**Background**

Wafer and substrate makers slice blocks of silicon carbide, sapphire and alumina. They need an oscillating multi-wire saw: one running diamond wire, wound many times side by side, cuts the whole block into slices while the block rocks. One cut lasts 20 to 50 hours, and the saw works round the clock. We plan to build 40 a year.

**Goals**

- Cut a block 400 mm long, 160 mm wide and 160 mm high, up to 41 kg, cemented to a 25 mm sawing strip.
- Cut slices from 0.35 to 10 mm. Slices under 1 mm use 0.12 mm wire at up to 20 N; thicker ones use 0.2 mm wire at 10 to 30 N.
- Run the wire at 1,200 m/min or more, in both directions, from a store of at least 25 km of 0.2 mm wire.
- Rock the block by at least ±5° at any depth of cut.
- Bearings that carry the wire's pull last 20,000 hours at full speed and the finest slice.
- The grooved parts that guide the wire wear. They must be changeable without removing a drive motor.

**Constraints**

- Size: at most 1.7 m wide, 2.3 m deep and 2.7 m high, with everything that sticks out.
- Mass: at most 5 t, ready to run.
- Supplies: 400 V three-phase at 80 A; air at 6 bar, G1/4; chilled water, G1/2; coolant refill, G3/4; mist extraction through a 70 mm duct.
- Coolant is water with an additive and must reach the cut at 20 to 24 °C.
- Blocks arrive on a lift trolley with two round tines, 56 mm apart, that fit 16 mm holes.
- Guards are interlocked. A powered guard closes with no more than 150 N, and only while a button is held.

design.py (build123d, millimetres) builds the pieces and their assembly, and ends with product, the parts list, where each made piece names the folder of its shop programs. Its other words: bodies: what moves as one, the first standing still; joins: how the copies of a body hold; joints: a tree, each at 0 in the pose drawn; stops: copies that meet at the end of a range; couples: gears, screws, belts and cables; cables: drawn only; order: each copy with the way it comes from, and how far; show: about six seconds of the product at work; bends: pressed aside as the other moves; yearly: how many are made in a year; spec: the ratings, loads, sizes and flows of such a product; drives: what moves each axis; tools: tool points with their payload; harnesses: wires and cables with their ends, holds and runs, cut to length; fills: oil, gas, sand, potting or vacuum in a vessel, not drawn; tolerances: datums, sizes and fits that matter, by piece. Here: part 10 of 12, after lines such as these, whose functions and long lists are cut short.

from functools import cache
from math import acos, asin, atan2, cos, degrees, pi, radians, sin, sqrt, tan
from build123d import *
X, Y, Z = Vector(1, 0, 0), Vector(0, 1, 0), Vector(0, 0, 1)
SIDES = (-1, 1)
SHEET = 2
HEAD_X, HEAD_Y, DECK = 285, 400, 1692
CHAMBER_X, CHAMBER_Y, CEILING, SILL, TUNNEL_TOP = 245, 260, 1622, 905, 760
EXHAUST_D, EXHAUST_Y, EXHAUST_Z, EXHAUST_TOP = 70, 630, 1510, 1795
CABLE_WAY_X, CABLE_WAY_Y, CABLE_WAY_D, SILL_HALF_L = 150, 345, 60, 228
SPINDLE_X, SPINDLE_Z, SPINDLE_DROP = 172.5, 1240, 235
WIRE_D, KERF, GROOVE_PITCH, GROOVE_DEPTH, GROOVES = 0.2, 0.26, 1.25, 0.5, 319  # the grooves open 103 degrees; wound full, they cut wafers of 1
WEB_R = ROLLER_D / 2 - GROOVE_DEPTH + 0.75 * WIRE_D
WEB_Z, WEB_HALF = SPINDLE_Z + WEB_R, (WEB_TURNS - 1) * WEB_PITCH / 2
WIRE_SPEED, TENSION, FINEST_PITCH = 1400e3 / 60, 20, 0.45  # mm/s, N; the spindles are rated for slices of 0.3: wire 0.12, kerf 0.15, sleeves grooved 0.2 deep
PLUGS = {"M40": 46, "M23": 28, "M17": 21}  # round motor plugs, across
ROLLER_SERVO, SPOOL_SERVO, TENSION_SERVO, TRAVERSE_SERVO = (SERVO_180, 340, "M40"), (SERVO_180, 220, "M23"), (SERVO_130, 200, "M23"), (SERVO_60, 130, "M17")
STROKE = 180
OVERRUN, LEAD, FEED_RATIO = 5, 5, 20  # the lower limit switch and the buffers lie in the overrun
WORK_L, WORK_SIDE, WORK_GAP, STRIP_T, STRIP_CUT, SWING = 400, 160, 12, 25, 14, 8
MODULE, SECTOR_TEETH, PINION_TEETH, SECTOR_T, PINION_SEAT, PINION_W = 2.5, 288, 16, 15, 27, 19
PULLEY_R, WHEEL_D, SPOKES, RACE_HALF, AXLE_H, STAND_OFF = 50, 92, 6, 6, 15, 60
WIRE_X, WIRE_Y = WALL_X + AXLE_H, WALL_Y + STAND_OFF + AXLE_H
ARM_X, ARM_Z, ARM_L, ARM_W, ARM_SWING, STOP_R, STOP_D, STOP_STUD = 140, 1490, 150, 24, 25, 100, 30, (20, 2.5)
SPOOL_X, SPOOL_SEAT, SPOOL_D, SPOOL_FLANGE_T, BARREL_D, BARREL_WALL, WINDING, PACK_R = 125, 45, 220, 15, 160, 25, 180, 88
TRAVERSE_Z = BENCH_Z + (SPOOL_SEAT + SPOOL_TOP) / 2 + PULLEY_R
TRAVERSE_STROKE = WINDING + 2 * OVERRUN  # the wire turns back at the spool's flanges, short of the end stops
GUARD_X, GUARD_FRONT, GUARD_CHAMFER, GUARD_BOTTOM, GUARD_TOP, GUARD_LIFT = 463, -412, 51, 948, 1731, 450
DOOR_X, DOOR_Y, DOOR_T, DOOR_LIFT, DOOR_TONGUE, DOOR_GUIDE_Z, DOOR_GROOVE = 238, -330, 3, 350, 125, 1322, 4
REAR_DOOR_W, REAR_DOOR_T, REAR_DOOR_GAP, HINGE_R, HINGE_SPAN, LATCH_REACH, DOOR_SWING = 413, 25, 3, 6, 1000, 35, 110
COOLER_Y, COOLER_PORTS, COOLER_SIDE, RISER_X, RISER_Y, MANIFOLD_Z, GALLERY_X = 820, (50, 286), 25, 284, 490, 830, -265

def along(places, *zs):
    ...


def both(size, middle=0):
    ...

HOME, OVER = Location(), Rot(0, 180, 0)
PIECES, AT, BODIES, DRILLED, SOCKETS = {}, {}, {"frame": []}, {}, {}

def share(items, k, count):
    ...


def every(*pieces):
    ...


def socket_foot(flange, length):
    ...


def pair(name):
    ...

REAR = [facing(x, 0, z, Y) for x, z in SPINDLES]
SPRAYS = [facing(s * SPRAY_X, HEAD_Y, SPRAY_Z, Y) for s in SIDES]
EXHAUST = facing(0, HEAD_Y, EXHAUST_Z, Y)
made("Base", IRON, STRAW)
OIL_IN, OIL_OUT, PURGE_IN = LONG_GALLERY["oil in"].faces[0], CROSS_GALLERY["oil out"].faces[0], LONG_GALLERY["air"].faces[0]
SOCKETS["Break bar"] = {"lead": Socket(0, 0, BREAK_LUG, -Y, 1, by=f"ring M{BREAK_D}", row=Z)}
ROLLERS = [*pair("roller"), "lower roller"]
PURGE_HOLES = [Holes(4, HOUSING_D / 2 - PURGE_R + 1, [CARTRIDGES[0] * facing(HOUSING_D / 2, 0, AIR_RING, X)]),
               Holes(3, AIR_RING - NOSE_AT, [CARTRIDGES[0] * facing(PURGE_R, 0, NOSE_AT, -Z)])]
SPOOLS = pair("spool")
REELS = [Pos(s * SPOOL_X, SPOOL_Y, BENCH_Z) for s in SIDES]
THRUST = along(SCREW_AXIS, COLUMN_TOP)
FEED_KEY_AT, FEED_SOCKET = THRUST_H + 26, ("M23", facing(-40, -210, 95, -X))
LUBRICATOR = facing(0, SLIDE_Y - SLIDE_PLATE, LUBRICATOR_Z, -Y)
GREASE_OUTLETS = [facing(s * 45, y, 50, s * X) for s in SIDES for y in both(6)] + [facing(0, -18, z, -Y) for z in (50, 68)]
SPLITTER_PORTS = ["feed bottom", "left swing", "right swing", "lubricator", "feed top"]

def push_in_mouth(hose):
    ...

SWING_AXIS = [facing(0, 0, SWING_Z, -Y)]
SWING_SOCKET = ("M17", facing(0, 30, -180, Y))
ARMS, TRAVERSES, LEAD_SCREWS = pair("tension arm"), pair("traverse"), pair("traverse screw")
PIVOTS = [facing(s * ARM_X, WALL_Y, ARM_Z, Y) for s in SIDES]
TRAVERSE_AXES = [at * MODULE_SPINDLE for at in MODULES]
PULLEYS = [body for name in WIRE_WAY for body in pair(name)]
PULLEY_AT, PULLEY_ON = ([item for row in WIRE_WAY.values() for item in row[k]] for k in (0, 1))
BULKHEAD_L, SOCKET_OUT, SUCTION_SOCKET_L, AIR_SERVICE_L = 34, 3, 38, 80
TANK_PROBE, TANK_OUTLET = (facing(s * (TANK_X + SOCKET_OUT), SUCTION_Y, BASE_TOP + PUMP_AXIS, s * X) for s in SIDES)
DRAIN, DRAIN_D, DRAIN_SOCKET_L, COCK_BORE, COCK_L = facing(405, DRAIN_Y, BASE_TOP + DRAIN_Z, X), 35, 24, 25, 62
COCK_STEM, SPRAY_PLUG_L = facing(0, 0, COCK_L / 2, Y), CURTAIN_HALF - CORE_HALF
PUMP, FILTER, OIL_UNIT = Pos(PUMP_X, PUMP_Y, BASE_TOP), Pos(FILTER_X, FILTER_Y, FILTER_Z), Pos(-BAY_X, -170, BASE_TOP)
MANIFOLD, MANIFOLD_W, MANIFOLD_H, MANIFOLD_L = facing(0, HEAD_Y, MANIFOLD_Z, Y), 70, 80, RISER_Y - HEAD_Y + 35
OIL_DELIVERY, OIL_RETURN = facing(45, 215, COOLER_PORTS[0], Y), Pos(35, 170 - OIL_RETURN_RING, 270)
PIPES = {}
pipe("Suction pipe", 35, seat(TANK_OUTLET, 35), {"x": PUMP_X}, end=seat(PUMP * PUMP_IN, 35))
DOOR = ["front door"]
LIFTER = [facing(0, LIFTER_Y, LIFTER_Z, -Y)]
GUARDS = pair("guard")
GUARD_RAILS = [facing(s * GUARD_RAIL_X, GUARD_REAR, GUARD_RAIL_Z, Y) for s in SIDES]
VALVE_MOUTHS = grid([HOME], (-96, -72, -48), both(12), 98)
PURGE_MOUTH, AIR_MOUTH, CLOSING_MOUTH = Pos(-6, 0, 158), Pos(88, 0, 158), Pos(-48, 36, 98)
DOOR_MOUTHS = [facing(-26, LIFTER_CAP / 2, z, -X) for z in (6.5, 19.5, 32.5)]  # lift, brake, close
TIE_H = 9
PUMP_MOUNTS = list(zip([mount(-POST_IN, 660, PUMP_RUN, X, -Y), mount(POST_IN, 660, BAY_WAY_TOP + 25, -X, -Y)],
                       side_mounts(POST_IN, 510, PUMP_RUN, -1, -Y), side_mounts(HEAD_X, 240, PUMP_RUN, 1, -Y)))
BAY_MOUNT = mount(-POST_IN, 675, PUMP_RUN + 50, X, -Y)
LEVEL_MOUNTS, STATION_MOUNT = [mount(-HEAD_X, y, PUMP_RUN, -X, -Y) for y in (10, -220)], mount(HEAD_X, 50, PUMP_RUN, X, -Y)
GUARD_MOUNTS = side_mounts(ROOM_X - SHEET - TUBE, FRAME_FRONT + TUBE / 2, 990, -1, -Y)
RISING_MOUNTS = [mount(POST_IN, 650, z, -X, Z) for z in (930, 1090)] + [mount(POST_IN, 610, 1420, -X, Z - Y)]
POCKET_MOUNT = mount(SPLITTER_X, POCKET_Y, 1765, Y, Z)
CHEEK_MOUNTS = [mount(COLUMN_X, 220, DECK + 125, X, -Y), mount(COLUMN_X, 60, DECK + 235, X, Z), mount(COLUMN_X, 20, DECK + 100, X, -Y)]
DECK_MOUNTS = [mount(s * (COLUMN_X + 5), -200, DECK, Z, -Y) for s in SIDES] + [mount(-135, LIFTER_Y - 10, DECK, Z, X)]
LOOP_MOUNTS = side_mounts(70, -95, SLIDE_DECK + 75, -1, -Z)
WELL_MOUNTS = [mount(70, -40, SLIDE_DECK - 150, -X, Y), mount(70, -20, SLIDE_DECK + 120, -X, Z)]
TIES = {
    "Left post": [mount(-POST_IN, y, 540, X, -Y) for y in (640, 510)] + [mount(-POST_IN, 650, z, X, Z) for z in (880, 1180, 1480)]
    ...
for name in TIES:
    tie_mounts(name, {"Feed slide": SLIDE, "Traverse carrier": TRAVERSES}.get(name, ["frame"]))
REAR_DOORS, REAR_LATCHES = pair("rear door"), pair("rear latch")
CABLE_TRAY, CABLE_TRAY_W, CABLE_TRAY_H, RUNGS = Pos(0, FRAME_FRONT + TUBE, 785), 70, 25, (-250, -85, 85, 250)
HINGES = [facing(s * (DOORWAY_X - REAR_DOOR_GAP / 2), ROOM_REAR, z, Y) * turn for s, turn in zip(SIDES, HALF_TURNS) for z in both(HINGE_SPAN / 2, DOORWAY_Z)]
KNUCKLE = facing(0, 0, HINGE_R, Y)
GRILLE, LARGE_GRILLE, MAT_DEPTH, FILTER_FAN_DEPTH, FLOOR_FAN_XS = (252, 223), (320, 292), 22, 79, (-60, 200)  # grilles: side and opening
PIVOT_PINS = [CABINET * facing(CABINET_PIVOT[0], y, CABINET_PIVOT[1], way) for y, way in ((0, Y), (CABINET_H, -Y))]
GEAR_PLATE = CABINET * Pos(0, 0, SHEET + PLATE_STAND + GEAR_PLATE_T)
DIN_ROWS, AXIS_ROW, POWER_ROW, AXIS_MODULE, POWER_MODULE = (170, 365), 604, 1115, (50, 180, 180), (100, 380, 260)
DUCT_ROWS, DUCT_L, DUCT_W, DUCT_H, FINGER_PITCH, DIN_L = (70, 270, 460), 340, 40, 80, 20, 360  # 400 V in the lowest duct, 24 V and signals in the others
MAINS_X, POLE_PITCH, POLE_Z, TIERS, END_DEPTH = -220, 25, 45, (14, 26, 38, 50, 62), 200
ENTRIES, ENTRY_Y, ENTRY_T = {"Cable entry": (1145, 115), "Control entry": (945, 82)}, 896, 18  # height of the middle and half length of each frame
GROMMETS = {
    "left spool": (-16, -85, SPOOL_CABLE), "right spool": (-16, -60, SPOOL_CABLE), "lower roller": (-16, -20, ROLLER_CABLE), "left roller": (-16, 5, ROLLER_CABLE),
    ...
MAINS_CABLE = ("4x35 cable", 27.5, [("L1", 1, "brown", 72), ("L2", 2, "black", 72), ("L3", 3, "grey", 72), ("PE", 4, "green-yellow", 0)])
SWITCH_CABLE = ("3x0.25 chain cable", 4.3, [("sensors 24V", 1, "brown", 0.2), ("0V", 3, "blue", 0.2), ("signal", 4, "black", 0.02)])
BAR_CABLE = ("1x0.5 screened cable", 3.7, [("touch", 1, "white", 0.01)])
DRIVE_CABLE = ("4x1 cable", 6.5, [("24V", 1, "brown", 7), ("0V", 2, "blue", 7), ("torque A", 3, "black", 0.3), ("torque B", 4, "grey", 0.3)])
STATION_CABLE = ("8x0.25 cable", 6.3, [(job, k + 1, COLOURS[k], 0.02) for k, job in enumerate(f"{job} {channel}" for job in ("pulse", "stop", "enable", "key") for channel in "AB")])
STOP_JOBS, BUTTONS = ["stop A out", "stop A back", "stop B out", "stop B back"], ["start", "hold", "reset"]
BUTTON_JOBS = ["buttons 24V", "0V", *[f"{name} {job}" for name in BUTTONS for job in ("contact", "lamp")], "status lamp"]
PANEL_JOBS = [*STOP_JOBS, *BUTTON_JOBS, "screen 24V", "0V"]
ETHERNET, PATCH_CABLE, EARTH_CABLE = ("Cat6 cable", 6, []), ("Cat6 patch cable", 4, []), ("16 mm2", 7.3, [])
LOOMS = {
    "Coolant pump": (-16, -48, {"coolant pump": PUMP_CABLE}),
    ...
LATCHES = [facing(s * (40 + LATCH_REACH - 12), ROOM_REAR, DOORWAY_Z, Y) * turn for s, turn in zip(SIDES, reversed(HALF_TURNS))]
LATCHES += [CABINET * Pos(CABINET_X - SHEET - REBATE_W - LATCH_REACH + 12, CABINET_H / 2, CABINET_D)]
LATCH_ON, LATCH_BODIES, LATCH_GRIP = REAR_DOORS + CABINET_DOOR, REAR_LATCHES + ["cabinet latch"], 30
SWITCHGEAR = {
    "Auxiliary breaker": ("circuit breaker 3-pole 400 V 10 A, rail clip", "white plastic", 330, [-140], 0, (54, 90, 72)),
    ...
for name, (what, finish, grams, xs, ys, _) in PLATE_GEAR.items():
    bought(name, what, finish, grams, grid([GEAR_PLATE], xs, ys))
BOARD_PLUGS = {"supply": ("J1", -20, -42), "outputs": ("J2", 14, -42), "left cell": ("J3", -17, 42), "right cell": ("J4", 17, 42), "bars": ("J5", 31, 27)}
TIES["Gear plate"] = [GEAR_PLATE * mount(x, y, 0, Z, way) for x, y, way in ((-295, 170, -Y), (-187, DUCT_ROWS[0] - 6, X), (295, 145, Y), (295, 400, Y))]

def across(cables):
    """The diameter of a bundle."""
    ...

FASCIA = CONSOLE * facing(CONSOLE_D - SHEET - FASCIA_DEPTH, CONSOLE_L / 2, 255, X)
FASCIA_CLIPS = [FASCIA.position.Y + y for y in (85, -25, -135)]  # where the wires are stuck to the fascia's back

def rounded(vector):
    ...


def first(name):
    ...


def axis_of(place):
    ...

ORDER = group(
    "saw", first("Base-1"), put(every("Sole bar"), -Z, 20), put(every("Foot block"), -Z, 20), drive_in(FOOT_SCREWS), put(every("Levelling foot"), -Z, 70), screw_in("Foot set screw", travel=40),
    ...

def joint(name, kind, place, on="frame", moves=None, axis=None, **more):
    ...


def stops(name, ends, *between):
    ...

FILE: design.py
JOINTS = [
    *[joint(name, "hinge", at) for name, at in zip(ROLLERS + SPOOLS, REAR + REELS)],
    joint("feed", "slide", SWING_AXIS[0], moves="slide", axis=-Z, range=[0, STROKE + OVERRUN]),
    joint("feed screw", "hinge", THRUST[0]),
    joint("swing", "hinge", SWING_AXIS[0], "slide", "cradle", range=both(SWING)),
    joint("pinion", "hinge", AT["Swing pinion"][0], "slide"),
    *[joint(name, "hinge", at, range=both(ARM_SWING)) for name, at in zip(ARMS, PIVOTS)],
    *[joint(name, "slide", at, range=both(TRAVERSE_STROKE / 2)) for name, at in zip(TRAVERSES, TRAVERSE_AXES)],
    *[joint(name, "hinge", at) for name, at in zip(LEAD_SCREWS, TRAVERSE_AXES)],
    *[joint(name, "hinge", at, on) for name, at, on in zip(PULLEYS, PULLEY_AT, PULLEY_ON)],
    *[joint(name, "slide", at, axis=Z, range=[0, GUARD_LIFT]) for name, at in zip(GUARDS, GUARD_RAILS)],
    joint("drain cock", "hinge", DRAIN * COCK_STEM, range=[0, 90], holds_by=["Drain cock ball-1", "Drain cock body-1"]),
    joint("isolator", "hinge", AT["Isolator"][0], range=[0, 90], holds_by=["Isolator handle-1", "Isolator-1"]),
    joint("front door", "slide", LIFTER[0], axis=Z, range=[0, DOOR_LIFT]),
    *[joint(REAR_DOORS[k], "hinge", HINGES[2 * k] * KNUCKLE, axis=-s * Z, range=[0, DOOR_SWING], after={REAR_LATCHES[k]: 90}, holds_by="hand") for k, s in enumerate(SIDES)],
    joint("cabinet door", "hinge", PIVOT_PINS[0], axis=-Z, range=[0, DOOR_SWING], after={"cabinet latch": 90}, holds_by="hand"),
    *[joint(name, "hinge", at, on, range=[0, 90], holds_by=[f"Latch spindle-{k + 1}", f"Latch housing-{k + 1}"]) for k, (name, at, on) in enumerate(zip(LATCH_BODIES, LATCHES, LATCH_ON))],
]

STOPS = [
    *stops("feed", (0, STROKE + OVERRUN), ["Feed buffer-3", "Feed column-1"], ["Feed buffer-1", "Feed column-1"]),
    *stops("swing", both(SWING), ["Rear cheek-1", "Swing stop-1"]),
    *stops("front door", (0, DOOR_LIFT), ["Door carriage-1", "Door cylinder-1"]),
    *[stop for k, n in enumerate((1, 2)) for stop in (
        *stops(GUARDS[k], (0, GUARD_LIFT), [f"Guard cylinder rod-{n}", f"Guard cylinder-{n}"]),
        *stops(TRAVERSES[k], both(TRAVERSE_STROKE / 2), [f"Traverse carriage-{n}", f"Traverse rail-{n}"]),
        *stops(ARMS[k], both(ARM_SWING), [f"Tension arm-{n}", f"Arm stop-{2 * n - 1}"], [f"Tension arm-{n}", f"Arm stop-{2 * n}"]),
        *stops(REAR_DOORS[k], (0, DOOR_SWING), [every("Left rear door", "Right rear door")[k], "Mullion-1"], [f"Hinge door leaf-{2 * n}", f"Hinge fixed leaf-{2 * n}"]))],
]

COUPLES = [
    {"follows": "feed screw", "drive": "feed", "ratio": 360 / LEAD, "between": ["Ball screw-1", "Ball nut-1"], "unit": True},
    {"follows": "pinion", "drive": "swing", "ratio": -SECTOR_TEETH / PINION_TEETH, "between": ["Swing pinion-1", "Swing sector-1"]},
    *[{"follows": LEAD_SCREWS[k], "drive": TRAVERSES[k], "ratio": -360 / LEAD, "between": [f"Traverse screw-{k + 1}", f"Traverse carriage-{k + 1}"], "unit": True} for k in (0, 1)],
]


def drives(names, fixed, moving, rated, peak, speed, brake=False):
    return [{"joint": name, "by": [f"{fixed}-{k + 1}", f"{moving}-{k + 1}"], "rated": rated, "peak": peak, "speed": speed, "brake": brake} for k, name in enumerate(names)]


DRIVES = [
    *drives(ROLLERS, "Roller motor case", "Roller motor shaft", 35, 88, round(degrees(WIRE_SPEED / WEB_R))),
    *drives(SPOOLS, "Spool motor case", "Spool motor shaft", 17.5, 44, round(degrees(WIRE_SPEED / (BARREL_D / 2))), True),
    *drives(["feed"], "Feed motor case", "Feed motor output", 10000, 15000, 3000 / 60 / FEED_RATIO * LEAD, True),  # the drive limits the torque to spare the nut
    *drives(["swing"], "Swing motor case", "Swing motor shaft", 400, 800, 20, True),  # 1.27 N m x 20 x 18 x 0.9
    *drives(ARMS, "Tension motor case", "Tension motor shaft", 10, 25, 600, True),
    *drives(TRAVERSES, "Traverse motor case", "Traverse motor shaft", 600, 1500, 100, True),
    # Air lifts the guards and the door at 6 bar. A guard (192 N) sinks against 1.5 bar under its piston, and so closes with 71 N at most
    # The light door is driven down at 2.5 bar, against the drag of its cylinder and its lip seal
    *drives(GUARDS, "Guard cylinder", "Guard cylinder rod", 480, 480, 200, True),
    *drives(DOOR, "Door cylinder", "Door carriage", 180, 180, 250, True),
]


def web_pull(k):
    """What the web pulls on a roller when it is wound at the finest pitch."""
    spans = sum(((at.position - REAR[k].position).normalized() for at in REAR[:k] + REAR[k + 1:]), Vector())
    return {"on": f"Roller core-{k + 1}", "newtons": round(spans.length * TENSION * WORK_L / FINEST_PITCH, -2), "way": rounded(spans.normalized()), "at": rounded(REAR[k].position)}


LOADS = [*map(web_pull, range(len(ROLLERS))), *[{"in": copy, "bar": 2} for copy in every("Coolant manifold", "Spray feed pipe", "Spray tube")]]


def wraps(side):
    """The wire's quarter turns from the web to the left or right spool: the pulley's number, and the headings before and after."""
    out = SIDES[side] * X
    headings = [out, Y, Z, -out, -Z, out, -Z, -out]
    return [(2 * row + side, before, after) for row, before, after in zip((0, 1, 2, 3, 3, 4, 5), headings, headings[1:])]

def wire_run(side):
    s = SIDES[side]
    points = [("frame", Vector(s * SPINDLE_X, s * WEB_HALF, WEB_Z), s * X)]
    for k, before, after in wraps(side):
        for angle in (0, pi / 6, pi / 3, pi / 2):
            at = PULLEY_AT[k].position + (before * sin(angle) - after * cos(angle)) * PULLEY_R
            if (at - points[-1][1]).length > 1:
                points.append((PULLEY_ON[k], at, before * cos(angle) + after * sin(angle)))
    points.append((TRAVERSES[side], Vector(s * SPOOL_X, WIRE_Y, TRAVERSE_Z - PULLEY_R), -s * X))
    return {"d": WIRE_D, "finish": "steel", "through": [[body, *([round(v, 3) + 0 for v in vector] for vector in (at, way))] for body, at, way in points]}


def running(run):
    """Angles of rollers, spools and pulleys when the rollers have made so many turns toward the right spool."""
    turn = 360 * run
    pulleys = {PULLEYS[k]: round(s * before.cross(after).dot(axis_of(PULLEY_AT[k])) * turn * WEB_R / PULLEY_R) for side, s in enumerate(SIDES) for k, before, after in wraps(side)}
    return {**dict.fromkeys(ROLLERS, round(turn)), **dict.fromkeys(SPOOLS, round(-turn * WEB_R / PACK_R)), **pulleys}


def cutting(run, feed, swing, traverse, arm):
    move = {**running(run), "feed": feed, "swing": swing, **dict(zip(TRAVERSES, both(traverse))), **dict.fromkeys(ARMS, arm)}
    return {"move": move, "seconds": 1, "steady": True}


# ---------------------------------------------------------------- Hoses, servo cables and flows


def end_on(name, k, by, at, out, **more):
    return {"on": f"{name}-{k + 1}", "by": by, "at": rounded(at), "out": rounded(out), **more}

def hose_end(name, k, mouth):
    return end_on(name, k, "fitting", (AT[name][k] * mouth).position, axis_of(AT[name][k] * mouth))


def tie(place, bundle, aside=0):
    return {"tie": f"Tie mount-{AT['Tie mount'].index(place) + 1}", "at": rounded((place * Pos(0, aside, TIE_H + bundle / 2)).position), "along": rounded(Plane(place).x_dir)}


def hoses(name, kind, d, after, starts, ends, runs, ties=()):
    """Hoses that run side by side, from a0, a1 ... by the ties t0, t1 ... to b0, b1 ..."""
    return {"name": name, "after": after, "ends": {f"{side}{k}": end for side, row in zip("ab", (starts, ends)) for k, end in enumerate(row)},
            "holds": {f"t{k}": tie(place, 2 * d) for k, place in enumerate(ties)}, "runs": runs,
            "cables": [{"kind": kind, "d": d, "from": f"a{k}", "to": f"b{k}"} for k in range(len(starts))]}


def valve(k):
    return [hose_end("Air unit", 0, mouth) for mouth in share(VALVE_MOUTHS, k, 3)]


def guard_hoses(k, lengths):
    s, hand, z = SIDES[k], ("Left", "Right")[k], TIES["Left post"][0].position.Z
    lift, lock = (hose_end(name, k, push_in_mouth(6)) for name in ("Flow control", "Lock elbow"))
    lift["after"] = lift["on"]  # pushed in before the cylinder goes into its well
    held, (x, y) = (["t0"], (255, 545)) if k else (["t0", 135, "t1"], (-200, 690))
    return hoses(f"{hand} guard air", "PU hose", 6, f"@post {k + 1}", valve(k), [lift, lock],
                 [["a0", lengths[0], [x, y, z + 8], *held, 285, [s * 340, 445, z - 20], "b0"],
                  ["a1", lengths[1], [x, y, z - 8], "t0"], [held[-1], 406, [s * 295, 455, z + 8], [s * 340, 440, z + 50], "b1"]], TIES[f"{hand} post"][:2 - k])


def grease_line(k, length):
    led_by = [rounded((mouth * Pos(0, 0, 50)).position) for mouth in (LUBRICATOR * GREASE_OUTLETS[k], AT["Grease elbow"][k] * push_in_mouth(4))] * (k < 4)
    return hoses(f"Grease line {k + 1}", "PA hose", 4, "Grease elbow-5", [hose_end("Lubricator", 0, GREASE_OUTLETS[k])], [hose_end("Grease elbow", k, push_in_mouth(4))],
                 [["a0", length, *led_by, "b0"]])


def motor_end(name, k, plug, foot, out):
    out = Vector(out).normalized()
    return end_on(f"{name} motor case", k, f"{plug} 8", (AT[f"{name} motor case"][k] * foot * Pos(0, 0, PLUGS[plug] / 2 + 4)).position + out * PLUGS[plug] / 2, out)


def servo_end(name, k, servo, out):
    return motor_end(name, k, servo[2], socket_foot(*servo[:2]), out)


def drive_end(name, k, depth):
    """The large modules have their motor terminals underneath. On top of a small one the jacket ends, and the cores part to a power plug for 630 V and a plug for encoder and brake."""
    def end(by, y, z, out, **more):
        return end_on(name, k, by, (AT[name][k] * Pos(0, y, z)).position, out, row=rounded(Y), after="@gear plate", **more)

    if name != "Axis drive":
        return {"drive": end("ferrule", -POWER_MODULE[1] / 2, depth, -Z, pitch=8)}
    top, plug = AXIS_MODULE[1] / 2, {"fitted_in_place": True, "keyed": "coding pins"}
    return {"drive": {"by": "strip", "at": rounded((AT[name][k] * Pos(0, top + 60, depth + 10)).position), "along": rounded(-Z)},
            "power": end("pluggable 7.62 4", top, depth - 5, Z, **plug), "feedback": end("pluggable 3.81 4", top, depth + 25, Z, **plug)}


def servo_cable(name, after, amps, drive, inside, way, motor, brake=False):
    """From the drive by its grommet to the motor. way: free lengths, points that it is led by, and ties as (mount, how far aside)."""
    x, y, (kind, d) = GROMMETS[name]
    holds = {"entry": {"by": "Cable entry-1", "at": rounded((AT["Cable entry"][0] * Pos(x, y, ENTRY_T / 2)).position), "along": rounded(X), "after": "@left wall"}}
    holds.update({f"t{k}": tie(item[0], d, item[1]) for k, item in enumerate(way) if isinstance(item, tuple)})
    cores = [("U", "brown", amps), ("V", "black", amps), ("W", "grey", amps), ("PE", "green-yellow", 0), ("ENC+", "white 0.5 mm2", 0.2), ("ENC-", "blue 0.5 mm2", 0.2)]
    cores += [("BRAKE+", "red 0.75 mm2", 0.5), ("BRAKE-", "violet 0.75 mm2", 0.5)] * brake
    cores = [(net if net == "PE" else f"{name} {net}", *rest) for net, *rest in cores]
    plugs = list(drive)[1:]
    wires = [[net, f"drive.{k + 1}", f"{plugs[k // 4]}.{k % 4 + 1}", f"1 mm2 {colour} 600 V" if k < 4 else colour, load] for k, (net, colour, load) in enumerate(cores) if plugs]
    return {"name": f"{name.capitalize()} motor", "after": after, "ends": {**drive, "motor": motor}, "holds": holds, "wires": wires,
            "runs": [["drive", *inside, "entry", *[f"t{k}" if isinstance(item, tuple) else item for k, item in enumerate(way)], "motor"], *[["drive", 55, plug] for plug in plugs]],
            "cables": [{"kind": kind, "d": d, "from": "drive", "to": "motor", "cores": [[net, str(k + 1), str(k + 1), *rest] for k, (net, *rest) in enumerate(cores)]}]}


def into_hood(dx, dy):
    """From the motor bay into the head's pocket, and up its cable way."""
    return [[dx - CABLE_WAY_X, HEAD_Y + 20, CEILING - 70], [dx - CABLE_WAY_X, CABLE_WAY_Y + dy, CEILING + 10], [dx - CABLE_WAY_X, CABLE_WAY_Y + dy, DECK + 40]]


POST_TIES, COLUMN_TIES, WALL_TIES = TIES["Left post"], TIES["Feed column"], TIES["Wire frame"]
HARNESSES = [
    # Air, 6 bar: shut-off valve, filter and regulator, port, exhaust valve, then a lift hose and a brake hose each to guards and door, and a closing hose to the door; a regulator feeds the labyrinths at 0.5 bar
    hoses("Air supply", "PU hose", 8, "@console", [hose_end("Air port", 0, Pos(0, 0, -BULKHEAD_L) * OVER)], [hose_end("Air unit", 0, AIR_MOUTH)], [["a0", 540, [300, 840, 600], [250, 680, 640], "b0"]]),
    hoses("Purge air", "PU hose", 6, "Air unit-1", [hose_end("Air unit", 0, PURGE_MOUTH)], [hose_end("Purge elbow", 0, push_in_mouth(6))], [["a0", 580, [20, 565, 640], [-120, 530, 700], "b0"]]),
    guard_hoses(0, (450, 435)), guard_hoses(1, (295, 295)),
    hoses("Door air", "PU hose", 6, "Door cylinder-1", [*valve(2), hose_end("Air unit", 0, CLOSING_MOUTH)], [hose_end("Door cylinder", 0, mouth) for mouth in DOOR_MOUTHS],
          [["a0", 635, [-130, 620, 620], "t0", 310, "t1", 310, "t2", 710, *into_hood(-12, -10), [-210, 295, DECK + 95], "t3", 210, "t4", 250, "t5", 152, "t6", 111, "b0"],
           ["a1", 640, [-140, 630, 605], "t0"], ["t6", 113, "b1"], ["a2", 645, [-140, 645, 590], "t0"], ["t6", 115, "b2"]], POST_TIES[2:5] + COLUMN_TIES[:2] + DECK_MOUNTS[::2]),
    *[grease_line(k, length) for k, length in enumerate((265, 215, 265, 215, 105))],
    hoses("Gear grease line", "PA hose", 4, "Grease elbow-5", [hose_end("Lubricator", 0, GREASE_OUTLETS[-1])], [hose_end("Gear nozzle", 0, push_in_mouth(4))], [["a0", 375, "b0"]]),
    servo_cable("left roller", "@post 1", 24, drive_end("Roller drive", 1, 200), [480, [-680, 960, 1160]], [185], servo_end("Roller", 0, ROLLER_SERVO, (-4, 1, 0))),
    servo_cable("right roller", "@post 1", 24, drive_end("Roller drive", 2, 200), [340], [550, [-SPINDLE_X, 885, 1135]], servo_end("Roller", 1, ROLLER_SERVO, (-4, 1, 0))),
    servo_cable("lower roller", "@post 1", 24, drive_end("Roller drive", 0, 200), [585, [-690, 1000, 1130]], [455], servo_end("Roller", 2, ROLLER_SERVO, -X)),
    servo_cable("left spool", "@wire unit", 12, drive_end("Spool drive", 0, 200), [390], [325, (WALL_TIES[0], 0), 390, [-135, 985, 700]], servo_end("Spool", 0, SPOOL_SERVO, Z), True),
    servo_cable("right spool", "@wire unit", 12, drive_end("Spool drive", 0, 170), [345], [480, (WALL_TIES[1], 0), 430, [90, 985, 700]], servo_end("Spool", 1, SPOOL_SERVO, Z), True),
    servo_cable("left tension", "@wire unit", 3.5, drive_end("Axis drive", 3, 100), [270], [195, (WALL_TIES[4], -6), 130, (WALL_TIES[5], -6), 200], servo_end("Tension", 0, TENSION_SERVO, (-4, 1, 0)), True),
    servo_cable("right tension", "@wire unit", 3.5, drive_end("Axis drive", 2, 100), [325], [170, (WALL_TIES[4], 6), 130, (WALL_TIES[5], 6), 355, (WALL_TIES[6], 0), 255],
                servo_end("Tension", 1, TENSION_SERVO, -X), True),
    servo_cable("left traverse", "@wire unit", 1, drive_end("Axis drive", 4, 100), [235], [440, [-270, 895, 1360]], servo_end("Traverse", 0, TRAVERSE_SERVO, -Y), True),
    servo_cable("right traverse", "@wire unit", 1, drive_end("Axis drive", 5, 140), [235, [-595, 935, 1195]], [400, [-275, 915, 1290], (WALL_TIES[2], 0), 270, (WALL_TIES[3], 0), 200],
                servo_end("Traverse", 1, TRAVERSE_SERVO, -Y), True),
    servo_cable("feed", "@post 1", 2, drive_end("Axis drive", 1, 130), [405], [455, [-320, 790, 1310], (POST_TIES[5], 6), 675, *into_hood(12, 0), (COLUMN_TIES[4], 0), 230, (COLUMN_TIES[5], 0), 420, [-145, 330, 2270]],
                motor_end("Feed", 0, *FEED_SOCKET, Y), True),
    # The swing motor's cable stands in a loop of radius 120 between column and slide
    servo_cable("swing", "@post 1", 1.2, drive_end("Axis drive", 0, 130), [465],
                [445, [-320, 790, 1330], (POST_TIES[5], -6), 745, *into_hood(-5, 14), [-205, 300, DECK + 128], (COLUMN_TIES[2], 0), 175, (COLUMN_TIES[3], 0), 600, [-147, -18, 2165], (LOOP_MOUNTS[0], 0), 180],
                motor_end("Swing", 0, *SWING_SOCKET, -Y), True),
]


def flow(of, bar, bore, start, end, **more):
    return {"of": of, "bar": bar, "bore": bore, "in": rounded(start.position), "out": rounded(end.position), **more}


FLOWS = [
    *[flow("water", 2, 16, TANK_OUTLET * Pos(0, 0, -19), at * Pos(0, 0, -HEAD_Y)) for at in SPRAYS],
    flow("oil", 3, 6, OIL_UNIT * OIL_DELIVERY, OIL_UNIT * OIL_RETURN),
    flow("water", 4, 12, *along(AT["Water port"], 25)),
    flow("air", 0.5, 2, PURGE_IN, PURGE_HOLES[1].faces[0] * Pos(0, 0, -2)),
    flow("water", 0.1, 20, Pos(PIPES["Drain pipe"][1][0] - 5 * Y), DRAIN * Pos(0, 0, COCK_L + 30), open={"drain cock": 90}, shut={"drain cock": 0}),
    flow("water", 0.5, 16, AT["Fill port"][0] * Pos(0, 0, 25), Pos(PIPES["Fill pipe"][1][-1])),
    flow("air", 0.01, 50, EXHAUST * Pos(0, 0, CHAMBER_Y + 10 - HEAD_Y), Pos(0, EXHAUST_Y, EXHAUST_TOP - 10)),
]


# ---------------------------------------------------------------- Mains, control and safety wiring


def arrivals(steps):
    """For each copy and group, the number of the step that brings it."""
    groups, found = {}, {}
    for k, step in enumerate(steps):
        if "group" in step:
            groups[f"@{step['group']}"] = arrivals(step["steps"])
        for name in step.get("put", ()):
            found.update(dict.fromkeys([name, *groups.get(name, ())], k))
    return found


STEP_OF = arrivals(ORDER)
PHASES, EARTH = ["L1", "L2", "L3"], "green-yellow"
DUCT_MOUTH = DUCT_L / 2 + 12


def on_plate(x, y, z):
    return (GEAR_PLATE * Pos(x, y, z)).position


def net(circuit, job):
    return (job if job in ("PE", "0V", "+10V", "sensors 24V") else f"{circuit} {job}").strip().upper().replace(" ", "_")


class Terminal:
    """The socket or terminals of a copy that do this job, or count of their ways from the first on."""

    def __init__(self, copy, job="lead", first=0, count=None, **more):
        name, _, n = (copy if copy[-1].isdigit() else f"{copy}-1").rpartition("-")
        self.copy, self.key = f"{name}-{n}", f"{name} {n} {job}".lower() + (f" {first + 1}" if count else "")
        if name == "Sensor board":
            ref, x, y = BOARD_PLUGS[job]
            self.place, self.end = AT[name][0] * Pos(x, y, 0), {"board": self.copy, "ref": ref, "keyed": "coding pins"}
        else:
            socket = SOCKETS[name][job]
            self.place = AT[name][int(n) - 1] * socket.place * Pos((first + ((count or socket.pins) - socket.pins) / 2) * socket.pitch, 0, 0)
            single = socket.by.split()[0] in ("ferrule", "lead", "ring")
            more = {"row": rounded(Plane(self.place).x_dir), **({"pitch": socket.pitch} if single else {"keyed": "length and sleeve"}), **more}
            self.end = end_on(name, int(n) - 1, socket.by if single else f"{socket.by} {socket.pins}", self.place.position, axis_of(self.place), **more)
        self.x, self.y, self.z = (GEAR_PLATE.inverse() * self.place).position

    def ahead(self, by):
        return (self.place * Pos(0, 0, by)).position

    def in_duct(self, lane):
        """Where its wires turn, behind the nearest slot."""
        return on_plate(FINGER_PITCH * round(self.x / FINGER_PITCH), lane, self.z)


class Harness(dict):
    """It is laid after the step that puts the copy or group named; what comes later is plugged or tied when it comes."""

    def __init__(self, name, after):
        super().__init__(name=name, after=after, ends={}, holds={}, runs=[], wires=[], cables=[])
        HARNESSES.append(self)

    def when(self, copy):
        return {"after": ORDER[STEP_OF[copy]]["put"][0]} if STEP_OF[copy] > STEP_OF[self["after"]] else {}

    def hold(self, at, way, copy=None, **how):
        name = f"h{len(self['holds']) + 1}"
        self["holds"][name] = {**how, "at": rounded(at), "along": rounded(way), **(self.when(copy) if copy else {})}
        return name

    def tie(self, place, bundle, aside=0):
        held = tie(place, bundle, aside)
        return self.hold(held["at"], held["along"], held["tie"], tie=held["tie"])

    def run(self, *via, **how):
        """Terminals and holds in turn, with the free lengths and the points between them."""
        self["ends"].update({item.key: {**item.end, **self.when(item.copy)} for item in via if isinstance(item, Terminal)})
        self["runs"].append({"via": [item.key if isinstance(item, Terminal) else rounded(item) if isinstance(item, Vector) else item for item in via], **how})

    def dress(self, *via, duct=None):
        """Wires that are bent by hand along their points, in the open or in a duct."""
        self.run(*via, dressed=True, **({} if duct is None else {"in": f"Wiring duct-{duct + 1}"}))

    def wire(self, a, b, circuit, jobs, mm2, amps=0, colour="blue", first=0):
        start = getattr(a, "key", a)
        for k, job in enumerate(jobs):
            size = f"{mm2} mm2 " + {"PE": EARTH, "0V": "white"}.get(job, colour)
            self["wires"].append([net(circuit, job), f"{start}.{first + k + 1}", f"{b.key}.{k + 1}", size, amps * (job != "PE")])

    def cable(self, a, b, circuit, cable, first=0):
        kind, d, cores = cable
        plug = isinstance(b, Terminal) and "pitch" not in b.end
        rows = [[net(circuit, job), str(first + k + 1), str(pin if plug else k + 1), *rest] for k, (job, pin, *rest) in enumerate(cores)]
        self["cables"].append({"kind": kind, "d": d, "from": getattr(a, "key", a), "to": getattr(b, "key", b), **({"cores": rows} if rows else {})})

    def link(self, a, b, points, *wires, duct=None):
        """Wires from one unit to another, by points of the gear plate."""
        self.dress(a, *(on_plate(*point) for point in points), b, duct=duct)
        self.wire(a, b, *wires)

    def down_plate(self, x, lane):
        """Down beside the main breaker to the lowest duct, by a clip that is stuck to the plate and over the head of its screw."""
        top, clip, *foot = (on_plate(x, y, z) for y, z in ((250, 4), (195, 4), (165, 4), (115, TIERS[0]), (lane, TIERS[0])))
        return top, self.hold(clip, -Z, by="tape", on="Gear plate-1"), *foot

    def ducted(self, a, b, duct, aside, *wires):
        turns = [end.in_duct(DUCT_ROWS[duct] + aside) for end in (a, b) if abs(a.x - b.x) > 1]
        self.dress(a, *turns, b, duct=duct if abs(a.x - b.x) > FINGER_PITCH else None)
        self.wire(a, b, *wires)

    def jumpers(self, copies, job, rise, *ways):
        """Loops from each unit to the next, and gives their pairs of terminals."""
        pairs = [(Terminal(this, f"{job}on", *ways), Terminal(that, f"{job}in", *ways)) for this, that in zip(copies, copies[1:])]
        for a, b in pairs:
            self.dress(a, a.ahead(rise), b.ahead(rise), b)
        return pairs


class Loom(Harness):
    """Cables that leave the cabinet through one grommet; devices gives the far end of each."""

    def __init__(self, name, after, devices):
        super().__init__(name, after)
        x, y, self.cables = LOOMS[name]
        self.devices, grommet = dict(zip(self.cables, devices)), AT["Control entry"][0] * Pos(x, y, ENTRY_T / 2)
        self.x, self.y, _ = (GEAR_PLATE.inverse() * grommet).position
        self.entry = self.hold(grommet.position, X, "Control entry-1", by="Control entry-1")

    def across(self, *names):
        return across([self.cables[name] for name in names or self.cables])

    def at(self, place, *names, aside=0):
        """A tie on a mount, round the cables named or all of them."""
        return self.tie(place, self.across(*names), aside)

    def connect(self, terminal, name, first=0):
        self.cable(terminal, self.devices[name], "" if name in ("panel", "splitter") else name, self.cables[name], first)
        return terminal

    def from_duct(self, lane, level, length, *names, reach=DUCT_MOUTH - 10):
        """From the units' upper terminals along the top duct, and by a free length from its mouth to the grommet."""
        mouth = self.hold(on_plate(reach, DUCT_ROWS[2] + lane, level), -Y, "Wiring duct-3")
        for name in names or self.cables:
            end = self.connect(Terminal(next(unit for unit in SWITCHGEAR if name in SOCKETS[unit]), name), name)
            y = DUCT_ROWS[2] + max(6, 6 - end.x / 15)
            self.dress(end, end.in_duct(y), *[on_plate(x, y, end.z) for x in [80] if x > end.x + 40], mouth, duct=2)
        self.run(mouth, length, self.entry)

    def from_below(self, start, points, aside):
        """Along the lowest duct and up the plate's edge; gives the upper tie."""
        low, high = (self.at(place, aside=aside) for place in TIES["Gear plate"][2:])
        corner = on_plate(295 - aside, points[-1][1], TIE_H + self.across() / 2)
        self.dress(start, *(on_plate(*point) for point in points), corner, low, duct=0)
        self.run(low, 256, high)
        return high

    def along_tray(self, lane, *names, rungs=len(RUNGS)):
        """Gives the first and the last tie."""
        ties = [self.hold((CABLE_TRAY * Pos(x, lane, SHEET + self.across(*names) / 2)).position, X, "Cable tray-1", tie="Cable tray-1") for x in RUNGS[:rungs]]
        self.run(ties[0], *[item for a, b, held in zip(RUNGS, RUNGS[1:], ties[1:]) for item in (b - a + 1, held)])
        return ties[0], ties[-1]

    def lead(self, *via, **how):
        self.run(*(self.devices.get(item, item) if isinstance(item, str) else item for item in via), **how)


def earth_way(k, count=1):
    return Terminal("Earth bar", "clamps", k, count)


def mains_lead():
    """Gland, isolator and main breaker; the earth core goes to the bar, and is the last to tear."""
    h, gland = Harness("Mains lead", "Cabinet fan-1"), AT["Mains gland"][0]
    outside, grip, inside = (at.position for at in along([gland], 130, 20, -25))
    h["ends"].update(works={"by": "open", "at": rounded(outside), "out": rounded(-Y)}, cores={"by": "strip", "at": rounded(inside), "along": rounded(-Y)})
    h.run("works", 110, h.hold(grip, -Y, by="Mains gland-1"), 45, "cores")
    h.cable("works", "cores", "mains", MAINS_CABLE)
    line, load, breaker, earth = Terminal("Isolator", "line"), Terminal("Isolator", "load"), Terminal("Main breaker", "line"), earth_way(2)
    h.run("cores", 185, line, cover="sleeve")  # live with the isolator off
    h.wire("cores", line, "mains", PHASES, 35, 72, "black")
    h.run("cores", 230, on_plate(-290, 570, 125), earth)
    h.wire("cores", earth, "mains", ["PE"], 35, first=3)
    held = h.tie(TIES["Gear plate"][0], 21)
    h.dress(load, on_plate(load.x, 300, load.z), on_plate(-295, 300, 19.5), held, on_plate(-295, 20, 19.5), on_plate(MAINS_X, 20, POLE_Z), breaker)
    h.wire(load, breaker, "switched", PHASES, 35, 72, "black")
    h.run(earth_way(4), 270, Terminal("Earth stud-1", "earth"))
    h.wire(earth_way(4), Terminal("Earth stud-1", "earth"), "", ["PE"], 16)


def power_wiring():
    h = Harness("Power", "Sensor board-1")
    column = ["Main breaker", "Safety contactor-1", "Safety contactor-2", "Mains filter", "Supply module"]
    for this, that, circuit in zip(column, column[1:], ("protected", "first contactor", "second contactor", "filtered")):
        for k, phase in enumerate(PHASES):
            h.link(Terminal(this, "load", k, 1), Terminal(that, "line", k, 1), [], circuit, [phase], 35, 66, "black")
    for k, (job, colour) in enumerate((("PE", EARTH), ("minus", "black"), ("plus", "red"))):
        for a, b in h.jumpers(every("Supply module", "Roller drive", "Spool drive"), "link_", 40, k, 1):
            h.wire(a, b, "DC link", [job], 25, 60, colour)
    # The short taps to the two small breakers are laid clear of everything
    a, b = Terminal("Main breaker", "tap"), Terminal("Auxiliary breaker", "line")
    h.link(a, b, [(a.x, 238, a.z), (b.x, 238, b.z)], "protected", PHASES, 6, 4, "black")
    a, b = Terminal("Supply module", "link tap"), Terminal("Drive breaker", "line")
    h.link(a, b, [(a.x, 860, a.z), (b.x, 780, b.z)], "DC link", ["minus", "plus"], 6, 9, "black")
    a, b = Terminal("Supply module", "resistor"), Terminal("Braking resistor")
    h.link(a, b, [(a.x, b.y, b.z)], "chopper", ["plus", "minus"], 6, 5, "black")
    a, b = Terminal("Drive breaker", "load"), Terminal("Axis drive", "link in", 1, 2)
    h.link(a, b, [(x, y, a.z) for x, y in ((a.x, 580), (-120, 580), (-120, 750), (b.x, 750))], "axes", ["minus", "plus"], 2.5, 9, "black")
    for a, b in h.jumpers(every("Axis drive"), "link ", 35):
        h.wire(a, b, "axes", ["PE", "minus", "plus"], 2.5, 9, "black")
    chain = [Terminal("Auxiliary breaker", "load"), *(Terminal(copy, f"line {way}") for copy in every("Pump starter") for way in ("in", "on")), Terminal("Control supply", "line in")]
    for a, b, aside in zip(chain[::2], chain[1::2], (8, 0, 8)):
        h.ducted(a, b, 0, aside, "auxiliary", PHASES, 1.5, 4, "black")


def earthing():
    h = Harness("Earthing", "Sensor board-1")
    a, b = earth_way(0), Terminal("Mains filter", "earth")
    h.link(a, b, [(a.x, a.y, b.z), (a.x, b.y, b.z)], "", ["PE"], 16)
    h.link(Terminal("Mains filter", "load earth"), Terminal("Supply module", "earth"), [], "", ["PE"], 16)
    a, b = earth_way(1), Terminal("Axis drive", "link in", 0, 1)
    side, front = -117.5, AXIS_MODULE[2] - 25
    clip = h.hold(on_plate(side, 650, front), Z, by="tape", on="Axis drive-1")
    h.dress(a, *(on_plate(*point) for point in ((a.x, a.y, 72), (-275, 575, 72), (side, 575, 72), (side, 575, front))), clip,
            *(on_plate(*point) for point in ((side, 725, front), (side, 725, 40), (b.x, 725, b.z))), b)
    h.wire(a, b, "", ["PE"], 2.5)
    bar, held, lane = earth_way(6, 4), h.tie(TIES["Gear plate"][1], 7, 4), DUCT_ROWS[0] - 2
    h.dress(bar, *(on_plate(*point) for point in ((bar.x, bar.y, 50), (-275, bar.y - 60, 50))), *h.down_plate(-275, lane), held)
    for k, (unit, count) in enumerate((("Pump starter-1", 1), ("Pump starter-2", 1), ("Control supply", 2))):  # the supply's second wire earths its 0 V
        b = Terminal(unit, "earth")
        h.dress(held, b.in_duct(lane), b, duct=0)
        h.wire(bar, b, "", count * ["PE"], 1.5, first=k)
    strap, studs = Harness("Door strap", "Earth nut-1"), [Terminal(f"Earth stud-{n}", "earth") for n in (2, 3)]
    strap.run(studs[0], 400, on_plate(-300, 720, 270), studs[1])
    strap["wires"].append(["PE", *(f"{stud.key}.1" for stud in studs), f"6 mm2 flex {EARTH}"])


def control_wiring():
    h = Harness("Control", "Sensor board-1")
    fuse, relay, controller, board = (lambda job, unit=unit: Terminal(unit, job) for unit in ("Fuse module", "Safety relay", "Controller", "Sensor board"))
    stop, buttons = len(STOP_JOBS), len(BUTTON_JOBS)
    for a, job, circuit, duct in ((Terminal("Control supply", "output"), "input", "supply", 1), (fuse("input"), "output", "control", None)):
        b, lane = Terminal("Buffer module", job), DUCT_ROWS[1] - 12
        h.link(a, b, [(a.x, lane, a.z), (DUCT_MOUTH - 40, lane, b.z), (b.x, lane, b.z)], circuit, ["24V", "0V"], 4, 17, duct=duct)
    h.ducted(fuse("controller"), controller("supply"), 1, 0, "controller", ["24V", "0V"], 0.75, 3.5)
    h.ducted(fuse("safety"), relay("supply"), 1, 0, "safety", ["24V", "0V"], 0.75, 1.5)
    h.ducted(fuse("console"), Terminal("Terminal strip", "inside", stop + buttons, 2), 1, 0, "", PANEL_JOBS[-2:], 0.75, 0.7)
    h.ducted(relay("stop"), Terminal("Terminal strip", "inside", 0, stop), 1, -10, "", STOP_JOBS, 0.5, 0.02)
    h.ducted(controller("buttons"), Terminal("Terminal strip", "inside", stop, buttons), 1, 8, "", BUTTON_JOBS, 0.5, 0.3)
    h.ducted(relay("state"), controller("state"), 1, 8, "safety", ["ready", "reset"], 0.5, 0.02)
    for n in (1, 2):
        h.ducted(relay(f"starter {n}"), Terminal(f"Pump starter-{n}", "coil"), 1, 0, f"pump {n}", ["run", "0V", "tripped"], 0.5, 0.1)
        a, b = relay(f"contactor {n}"), Terminal(f"Safety contactor-{n}", "coil")
        h.link(a, b, [(a.x, b.y, a.z)], f"contactor {n}", ["coil", "0V", "mirror out", "mirror back"], 0.75, 0.5, duct=n)
    middle = DUCT_ROWS[1]
    for a, b, y, jobs in ((fuse("board"), board("supply"), middle + 4, ["board 24V", "0V"]),
                          (controller("board"), board("outputs"), middle - 4, ["left tension", "right tension", "0V", "left wire sound", "right wire sound", "0V"])):
        h.link(a, b, [(a.x, y, a.z), (DUCT_MOUTH, y, a.z), (b.x, y, 50), (b.x, b.y, 50)], "", jobs, 0.5, 0.15)
    a, b = controller("safety"), relay("bus")
    h.dress(a, on_plate(a.x, a.y, 170), on_plate(b.x, b.y, 170), b)
    h.cable(a, b, "", PATCH_CABLE)
    a, b = relay("station"), Terminal("Stop station-2")
    clip = h.hold(on_plate(MAINS_X, 495, 130 + STATION_CABLE[1] / 2), Z, by="tape", on="Safety contactor-2")
    h.run(a, 185, clip, 250, b)
    h.cable(a, b, "rear station", STATION_CABLE)
    a, b = fuse("fan"), Terminal("Cabinet fan")
    h.link(a, b, [(a.x, middle + 2, a.z), (-160, middle + 2, 70), (-160, b.y, 70), (-260, b.y, 70), (-260, b.y, b.z)], "cabinet fan", ["24V", "0V"], 0.5, 1, duct=1)
    for n in (2, 3):  # the floor fans' leads are stuck to their housings
        a, b, level = fuse(f"fan {n}"), Terminal(f"Cabinet fan-{n}"), FILTER_FAN_DEPTH + 2.2
        clip = h.hold(on_plate(b.x, level, 185), -X, b.copy, by="tape", on=b.copy)
        h.dress(a, *(on_plate(*point) for point in ((a.x, 102, a.z), (a.x, 102, 105), (b.x, 102, 125), (b.x, level, 160))), clip,
                *(on_plate(b.x, y, z) for y, z in ((level, 210), (110, 235), (110, b.z))), b)
        h.wire(a, b, f"floor fan {n}", ["24V", "0V"], 0.5, 1)


def drive_control():
    """24 V with both channels of safe torque off, and the field bus, are looped from drive to drive."""
    h = Harness("Drive control", "Sensor board-1")
    axes, modules = every("Axis drive")[::-1], every("Supply module", "Roller drive", "Spool drive")
    fuse, relay, plug, lane = Terminal("Fuse module", "drives"), Terminal("Safety relay", "torque off"), Terminal(axes[0], "control in"), DUCT_ROWS[1] + 12
    meeting = h.hold(on_plate(DUCT_MOUTH - 20, lane, fuse.z), -Y)
    for end in (fuse, relay):
        h.dress(end, end.in_duct(lane), meeting, duct=1)
    h.dress(meeting, *(on_plate(*point) for point in ((DUCT_MOUTH, lane, fuse.z), (DUCT_MOUTH, 400, plug.z), (plug.x, 470, plug.z))), plug)
    h["wires"] += [[net("drives", job), f"{(fuse, relay)[k // 2].key}.{k % 2 + 1}", f"{plug.key}.{pin}", f"1 mm2 {'white' if job == '0V' else 'blue'}", amps]
                   for k, (job, pin, _, amps) in enumerate(DRIVE_CABLE[2])]
    a, b = Terminal("Controller", "bus"), Terminal(axes[0], "bus in")
    h.dress(a, on_plate(a.x, a.y, 240), on_plate(b.x, b.y, 240), b)
    h.cable(a, b, "", PATCH_CABLE)
    a, b = Terminal(axes[-1], "bus on"), Terminal(modules[0], "bus in")
    h.dress(a, on_plate(a.x, a.y, 230), on_plate(b.x, 560, 230), on_plate(b.x, 720, b.z), h.hold(on_plate(-172.5, 760, b.z), Z, by="tape", on="Mains filter-1"), b)
    for a, b in [(a, b), *h.jumpers(axes, "bus ", 48), *h.jumpers(modules, "bus ", 48)]:
        h.cable(a, b, "", PATCH_CABLE)
    for this, that in zip(axes + modules, (axes + modules)[1:]):
        a, b = Terminal(this, "control on"), Terminal(that, "control in")
        if this == axes[-1]:
            h.run(a, 400, on_plate(b.x, 480, b.z), h.hold(on_plate(-171.5, 760, b.z), Z, by="tape", on="Mains filter-1"), 160, b)
        else:
            h.run(a, 100, b)
        h.cable(a, b, "drives", DRIVE_CABLE)


def console_wiring():
    """Each button has its contact on 1 and 2 and its lamp on 3 and 4. The status lamp's lead is threaded in before it gets its ferrules."""
    panel, lamp, way = Harness("Console inside", "Button nut-1"), Harness("Lamp lead", "Button nut-1"), 0
    buttons = [(Terminal(copy), ["buttons 24V", f"{name} contact", f"{name} lamp", "0V"]) for copy, name in zip(every("Push button"), BUTTONS)]
    for end, jobs in ((Terminal("Stop button"), STOP_JOBS), *buttons[::-1], (Terminal("Status lamp"), ["status lamp", "0V"]), (Terminal("Touch screen", "supply"), PANEL_JOBS[-2:])):
        h = lamp if "status lamp" in jobs else panel
        start, turn = Terminal("Console terminals", "inside", way, len(jobs), fitted_in_place=True), end.ahead(32)
        x, z = FASCIA.position.X - 2.2, start.ahead(0).Z
        clips = [y for y in FASCIA_CLIPS if y > turn.Y + 70]
        behind = [start.ahead(50), Vector(x, clips[0] + 35, z), *(h.hold((x, y, z), -Y, by="tape", on="Console fascia-1") for y in clips), Vector(x, clips[-1] - 25, z)] if clips else []
        h.run(start, *behind, Vector(turn.X, turn.Y, z), turn, end, dressed=True, cover="ties")
        h.wire(start, end, "", jobs, 0.5, 0.7)
        way += len(jobs)


def pump_looms():
    for k, (name, pump, aside) in enumerate((("Oil pump", "Oil unit", 0), ("Coolant pump", "Coolant pump", 8))):
        h, cable = Loom(name, "@post 2", [Terminal(pump)]), name.lower()
        starter, lane = h.connect(Terminal(f"Pump starter-{k + 1}", "motor"), cable), DUCT_ROWS[0] - 12 + 9 * k
        high, ties = h.from_below(starter, [(starter.x, lane, starter.z), (DUCT_MOUTH, lane, starter.z)], aside), [h.at(place) for place in PUMP_MOUNTS[k]]
        if k:
            start, end = h.along_tray(40)
            h.lead(high, 185, [-545, 868, 875], h.entry, 250, start)
            h.lead(end, 310, [320, 810, 830], ties[0], 163, ties[1], 280, ties[2], 245, [330, 110, 680], cable)
        else:
            h.lead(high, 205, h.entry, 435, [-320, 810, 860], ties[0], 155, ties[1], 280, ties[2], 210, cable)


def machine_earth():
    h, bar, lane = Loom("Machine earth", "@wire unit", [Terminal("Wire frame", "earth")]), earth_way(5), DUCT_ROWS[0] - 10
    held = h.at(TIES["Gear plate"][1], aside=-4)
    h.dress(bar, *(on_plate(*point) for point in ((bar.x, bar.y, 70), (-265, bar.y - 60, 70))), *h.down_plate(-265, lane), held)
    high = h.from_below(held, [(0, lane, TIERS[0])], -8)
    h.lead(high, 270, h.entry, 120, "earth")
    h.wire(bar, h.devices["earth"], "", ["PE"], 16)


def bay_looms():
    h = Loom("Valves", "@post 2", [Terminal("Air unit", exit=rounded(Z)), Terminal("Door interlock-1")])
    h.from_duct(-10, TIERS[2], 150)
    start, end = h.along_tray(29, "valves", rungs=2)
    h.lead(h.entry, 265, start)
    h.lead(end, 580, [-45, 835, 820], [-20, 760, 700], "valves")
    h.lead(h.entry, 125, h.at(GUARD_MOUNTS[0], "left guard"), 320, "left guard")

    h = Loom("Bay", "@post 2", [Terminal("Level sensor", exit=rounded(Z)), Terminal("Flow sensor"), Terminal("Oil unit", "flow switch"), Terminal("Break bar-1"), Terminal("Break bar-2")])
    h.from_duct(-10, TIERS[3], 195, "level", "flow", "oil flow")
    bars, middle = Terminal("Sensor board", "bars"), ("flow", *pair("bar"))
    for k, name in enumerate(pair("bar")):
        h.connect(bars, name, k)
    post = h.at(BAY_MOUNT)
    riser = h.hold((-200, RISER_Y + 12.5 + h.across(*middle) / 2, MANIFOLD_Z), X, tie="Riser pipe-1")
    sensor = h.hold((-10.5 - h.across("flow") / 2, RISER_Y, MANIFOLD_Z - 85), -Z, tie="Flow sensor-1")
    clip = h.hold((0, RISER_Y - 20, MANIFOLD_Z + (MANIFOLD_H + BAR_CABLE[1]) / 2), X, by="tape", on="Coolant manifold-1")
    h.lead(bars, 275, h.entry)
    h.lead(h.entry, 425, [-300, 810, 900], post, 240, riser, cover="braid")
    side = [h.at(place, "level", "oil flow", aside=-9) for place in PUMP_MOUNTS[0][1:]]
    h.lead(post, 180, side[0], 280, side[1], 190, "oil flow")
    h.lead(side[1], 235, h.at(LEVEL_MOUNTS[0], "level"), 232, h.at(LEVEL_MOUNTS[1], "level"), 305, "level")
    h.lead(riser, 235, [-80, 520, 800], sensor, 305, [-45, 490, 660], "flow")
    h.lead(riser, 340, [-140, 480, 900], "left bar")
    h.lead(riser, 225, [-110, 490, 875], clip, 380, [150, 455, 910], "right bar")


def hood_loom():
    h = Loom("Hood", "@post 2", [Terminal("Sensor splitter"), Terminal("Door interlock-2"), Terminal("Door interlock-3", exit=rounded(X), row=rounded(Z)), Terminal("Stop station-1")])
    hood, slide = ("splitter", "front door"), (*pair("swing"), "lubricator")
    h.from_duct(-8, TIERS[2], 120)
    start, end = h.along_tray(16)
    h.cables = {**h.cables, **dict.fromkeys(SPLITTER_PORTS, SWITCH_CABLE)}
    h.devices.update(zip(SPLITTER_PORTS, map(Terminal, ("Limit switch-2", "Limit switch-4", "Limit switch-3", "Lubricator", "Limit switch-1"))))
    ports = {name: h.connect(Terminal("Sensor splitter", name), name) for name in SPLITTER_PORTS}
    rising, pocket = [h.at(place, *hood) for place in RISING_MOUNTS], h.at(POCKET_MOUNT, *hood)
    cheek, moving, well = h.at(CHEEK_MOUNTS[0], "front door", *slide), h.at(LOOP_MOUNTS[1], *slide), h.at(WELL_MOUNTS[0], *pair("swing"))
    h.lead(h.entry, 255, start, cover="braid")
    h.lead(end, 315, [380, 890, 930], h.at(GUARD_MOUNTS[1], "right guard"), 320, "right guard")
    h.lead(end, 310, [310, 800, 860], rising[0], 165, rising[1], 355, rising[2], 550, *([-x, y, z] for x, y, z in into_hood(5, -8)[:2]), pocket, cover="braid")
    side = [h.at(place, "side station", aside=aside) for place, aside in zip(PUMP_MOUNTS[1], (7.5, 7.5, -7.5))]
    h.lead(end, 300, [320, 810, 840], side[0], 163, side[1], 280, side[2], 193, h.at(STATION_MOUNT, "side station"), 275, "side station")
    h.lead(pocket, 90, "splitter")
    h.lead(pocket, 255, [170, 335, 1805], [232, 330, 1810], cheek)
    for name in ("feed top", "feed bottom"):
        h.lead(ports[name], 130, name)
    for name, length in zip(slide, (330, 350, 375)):
        h.lead(ports[name], length, [160, 385, 1880], [195, 350, 1825], [232, 330, 1815], cheek)
    # The slide's three cables stand in a loop of radius 120
    h.lead(cheek, 225, h.at(CHEEK_MOUNTS[1], *slide), 600, [147, -18, 2165], moving, cover="braid")
    h.lead(cheek, 210, h.at(CHEEK_MOUNTS[2], "front door"), 250, h.at(DECK_MOUNTS[1], "front door"), 250, [190, -262, 1730], "front door")
    h.lead(moving, 125, h.at(WELL_MOUNTS[1], "lubricator"), 185, "lubricator")
    h.lead(moving, 265, well, 130, "right swing")
    h.lead(well, 170, "left swing")
    # The door's switch is plugged first, before the feed unit shuts it in
    for item in (*h["ends"].values(), *h["holds"].values()):
        if item.get("on") != "Door interlock-3":
            item.setdefault("after", h["after"])
    h["after"] = "Door interlock-3"
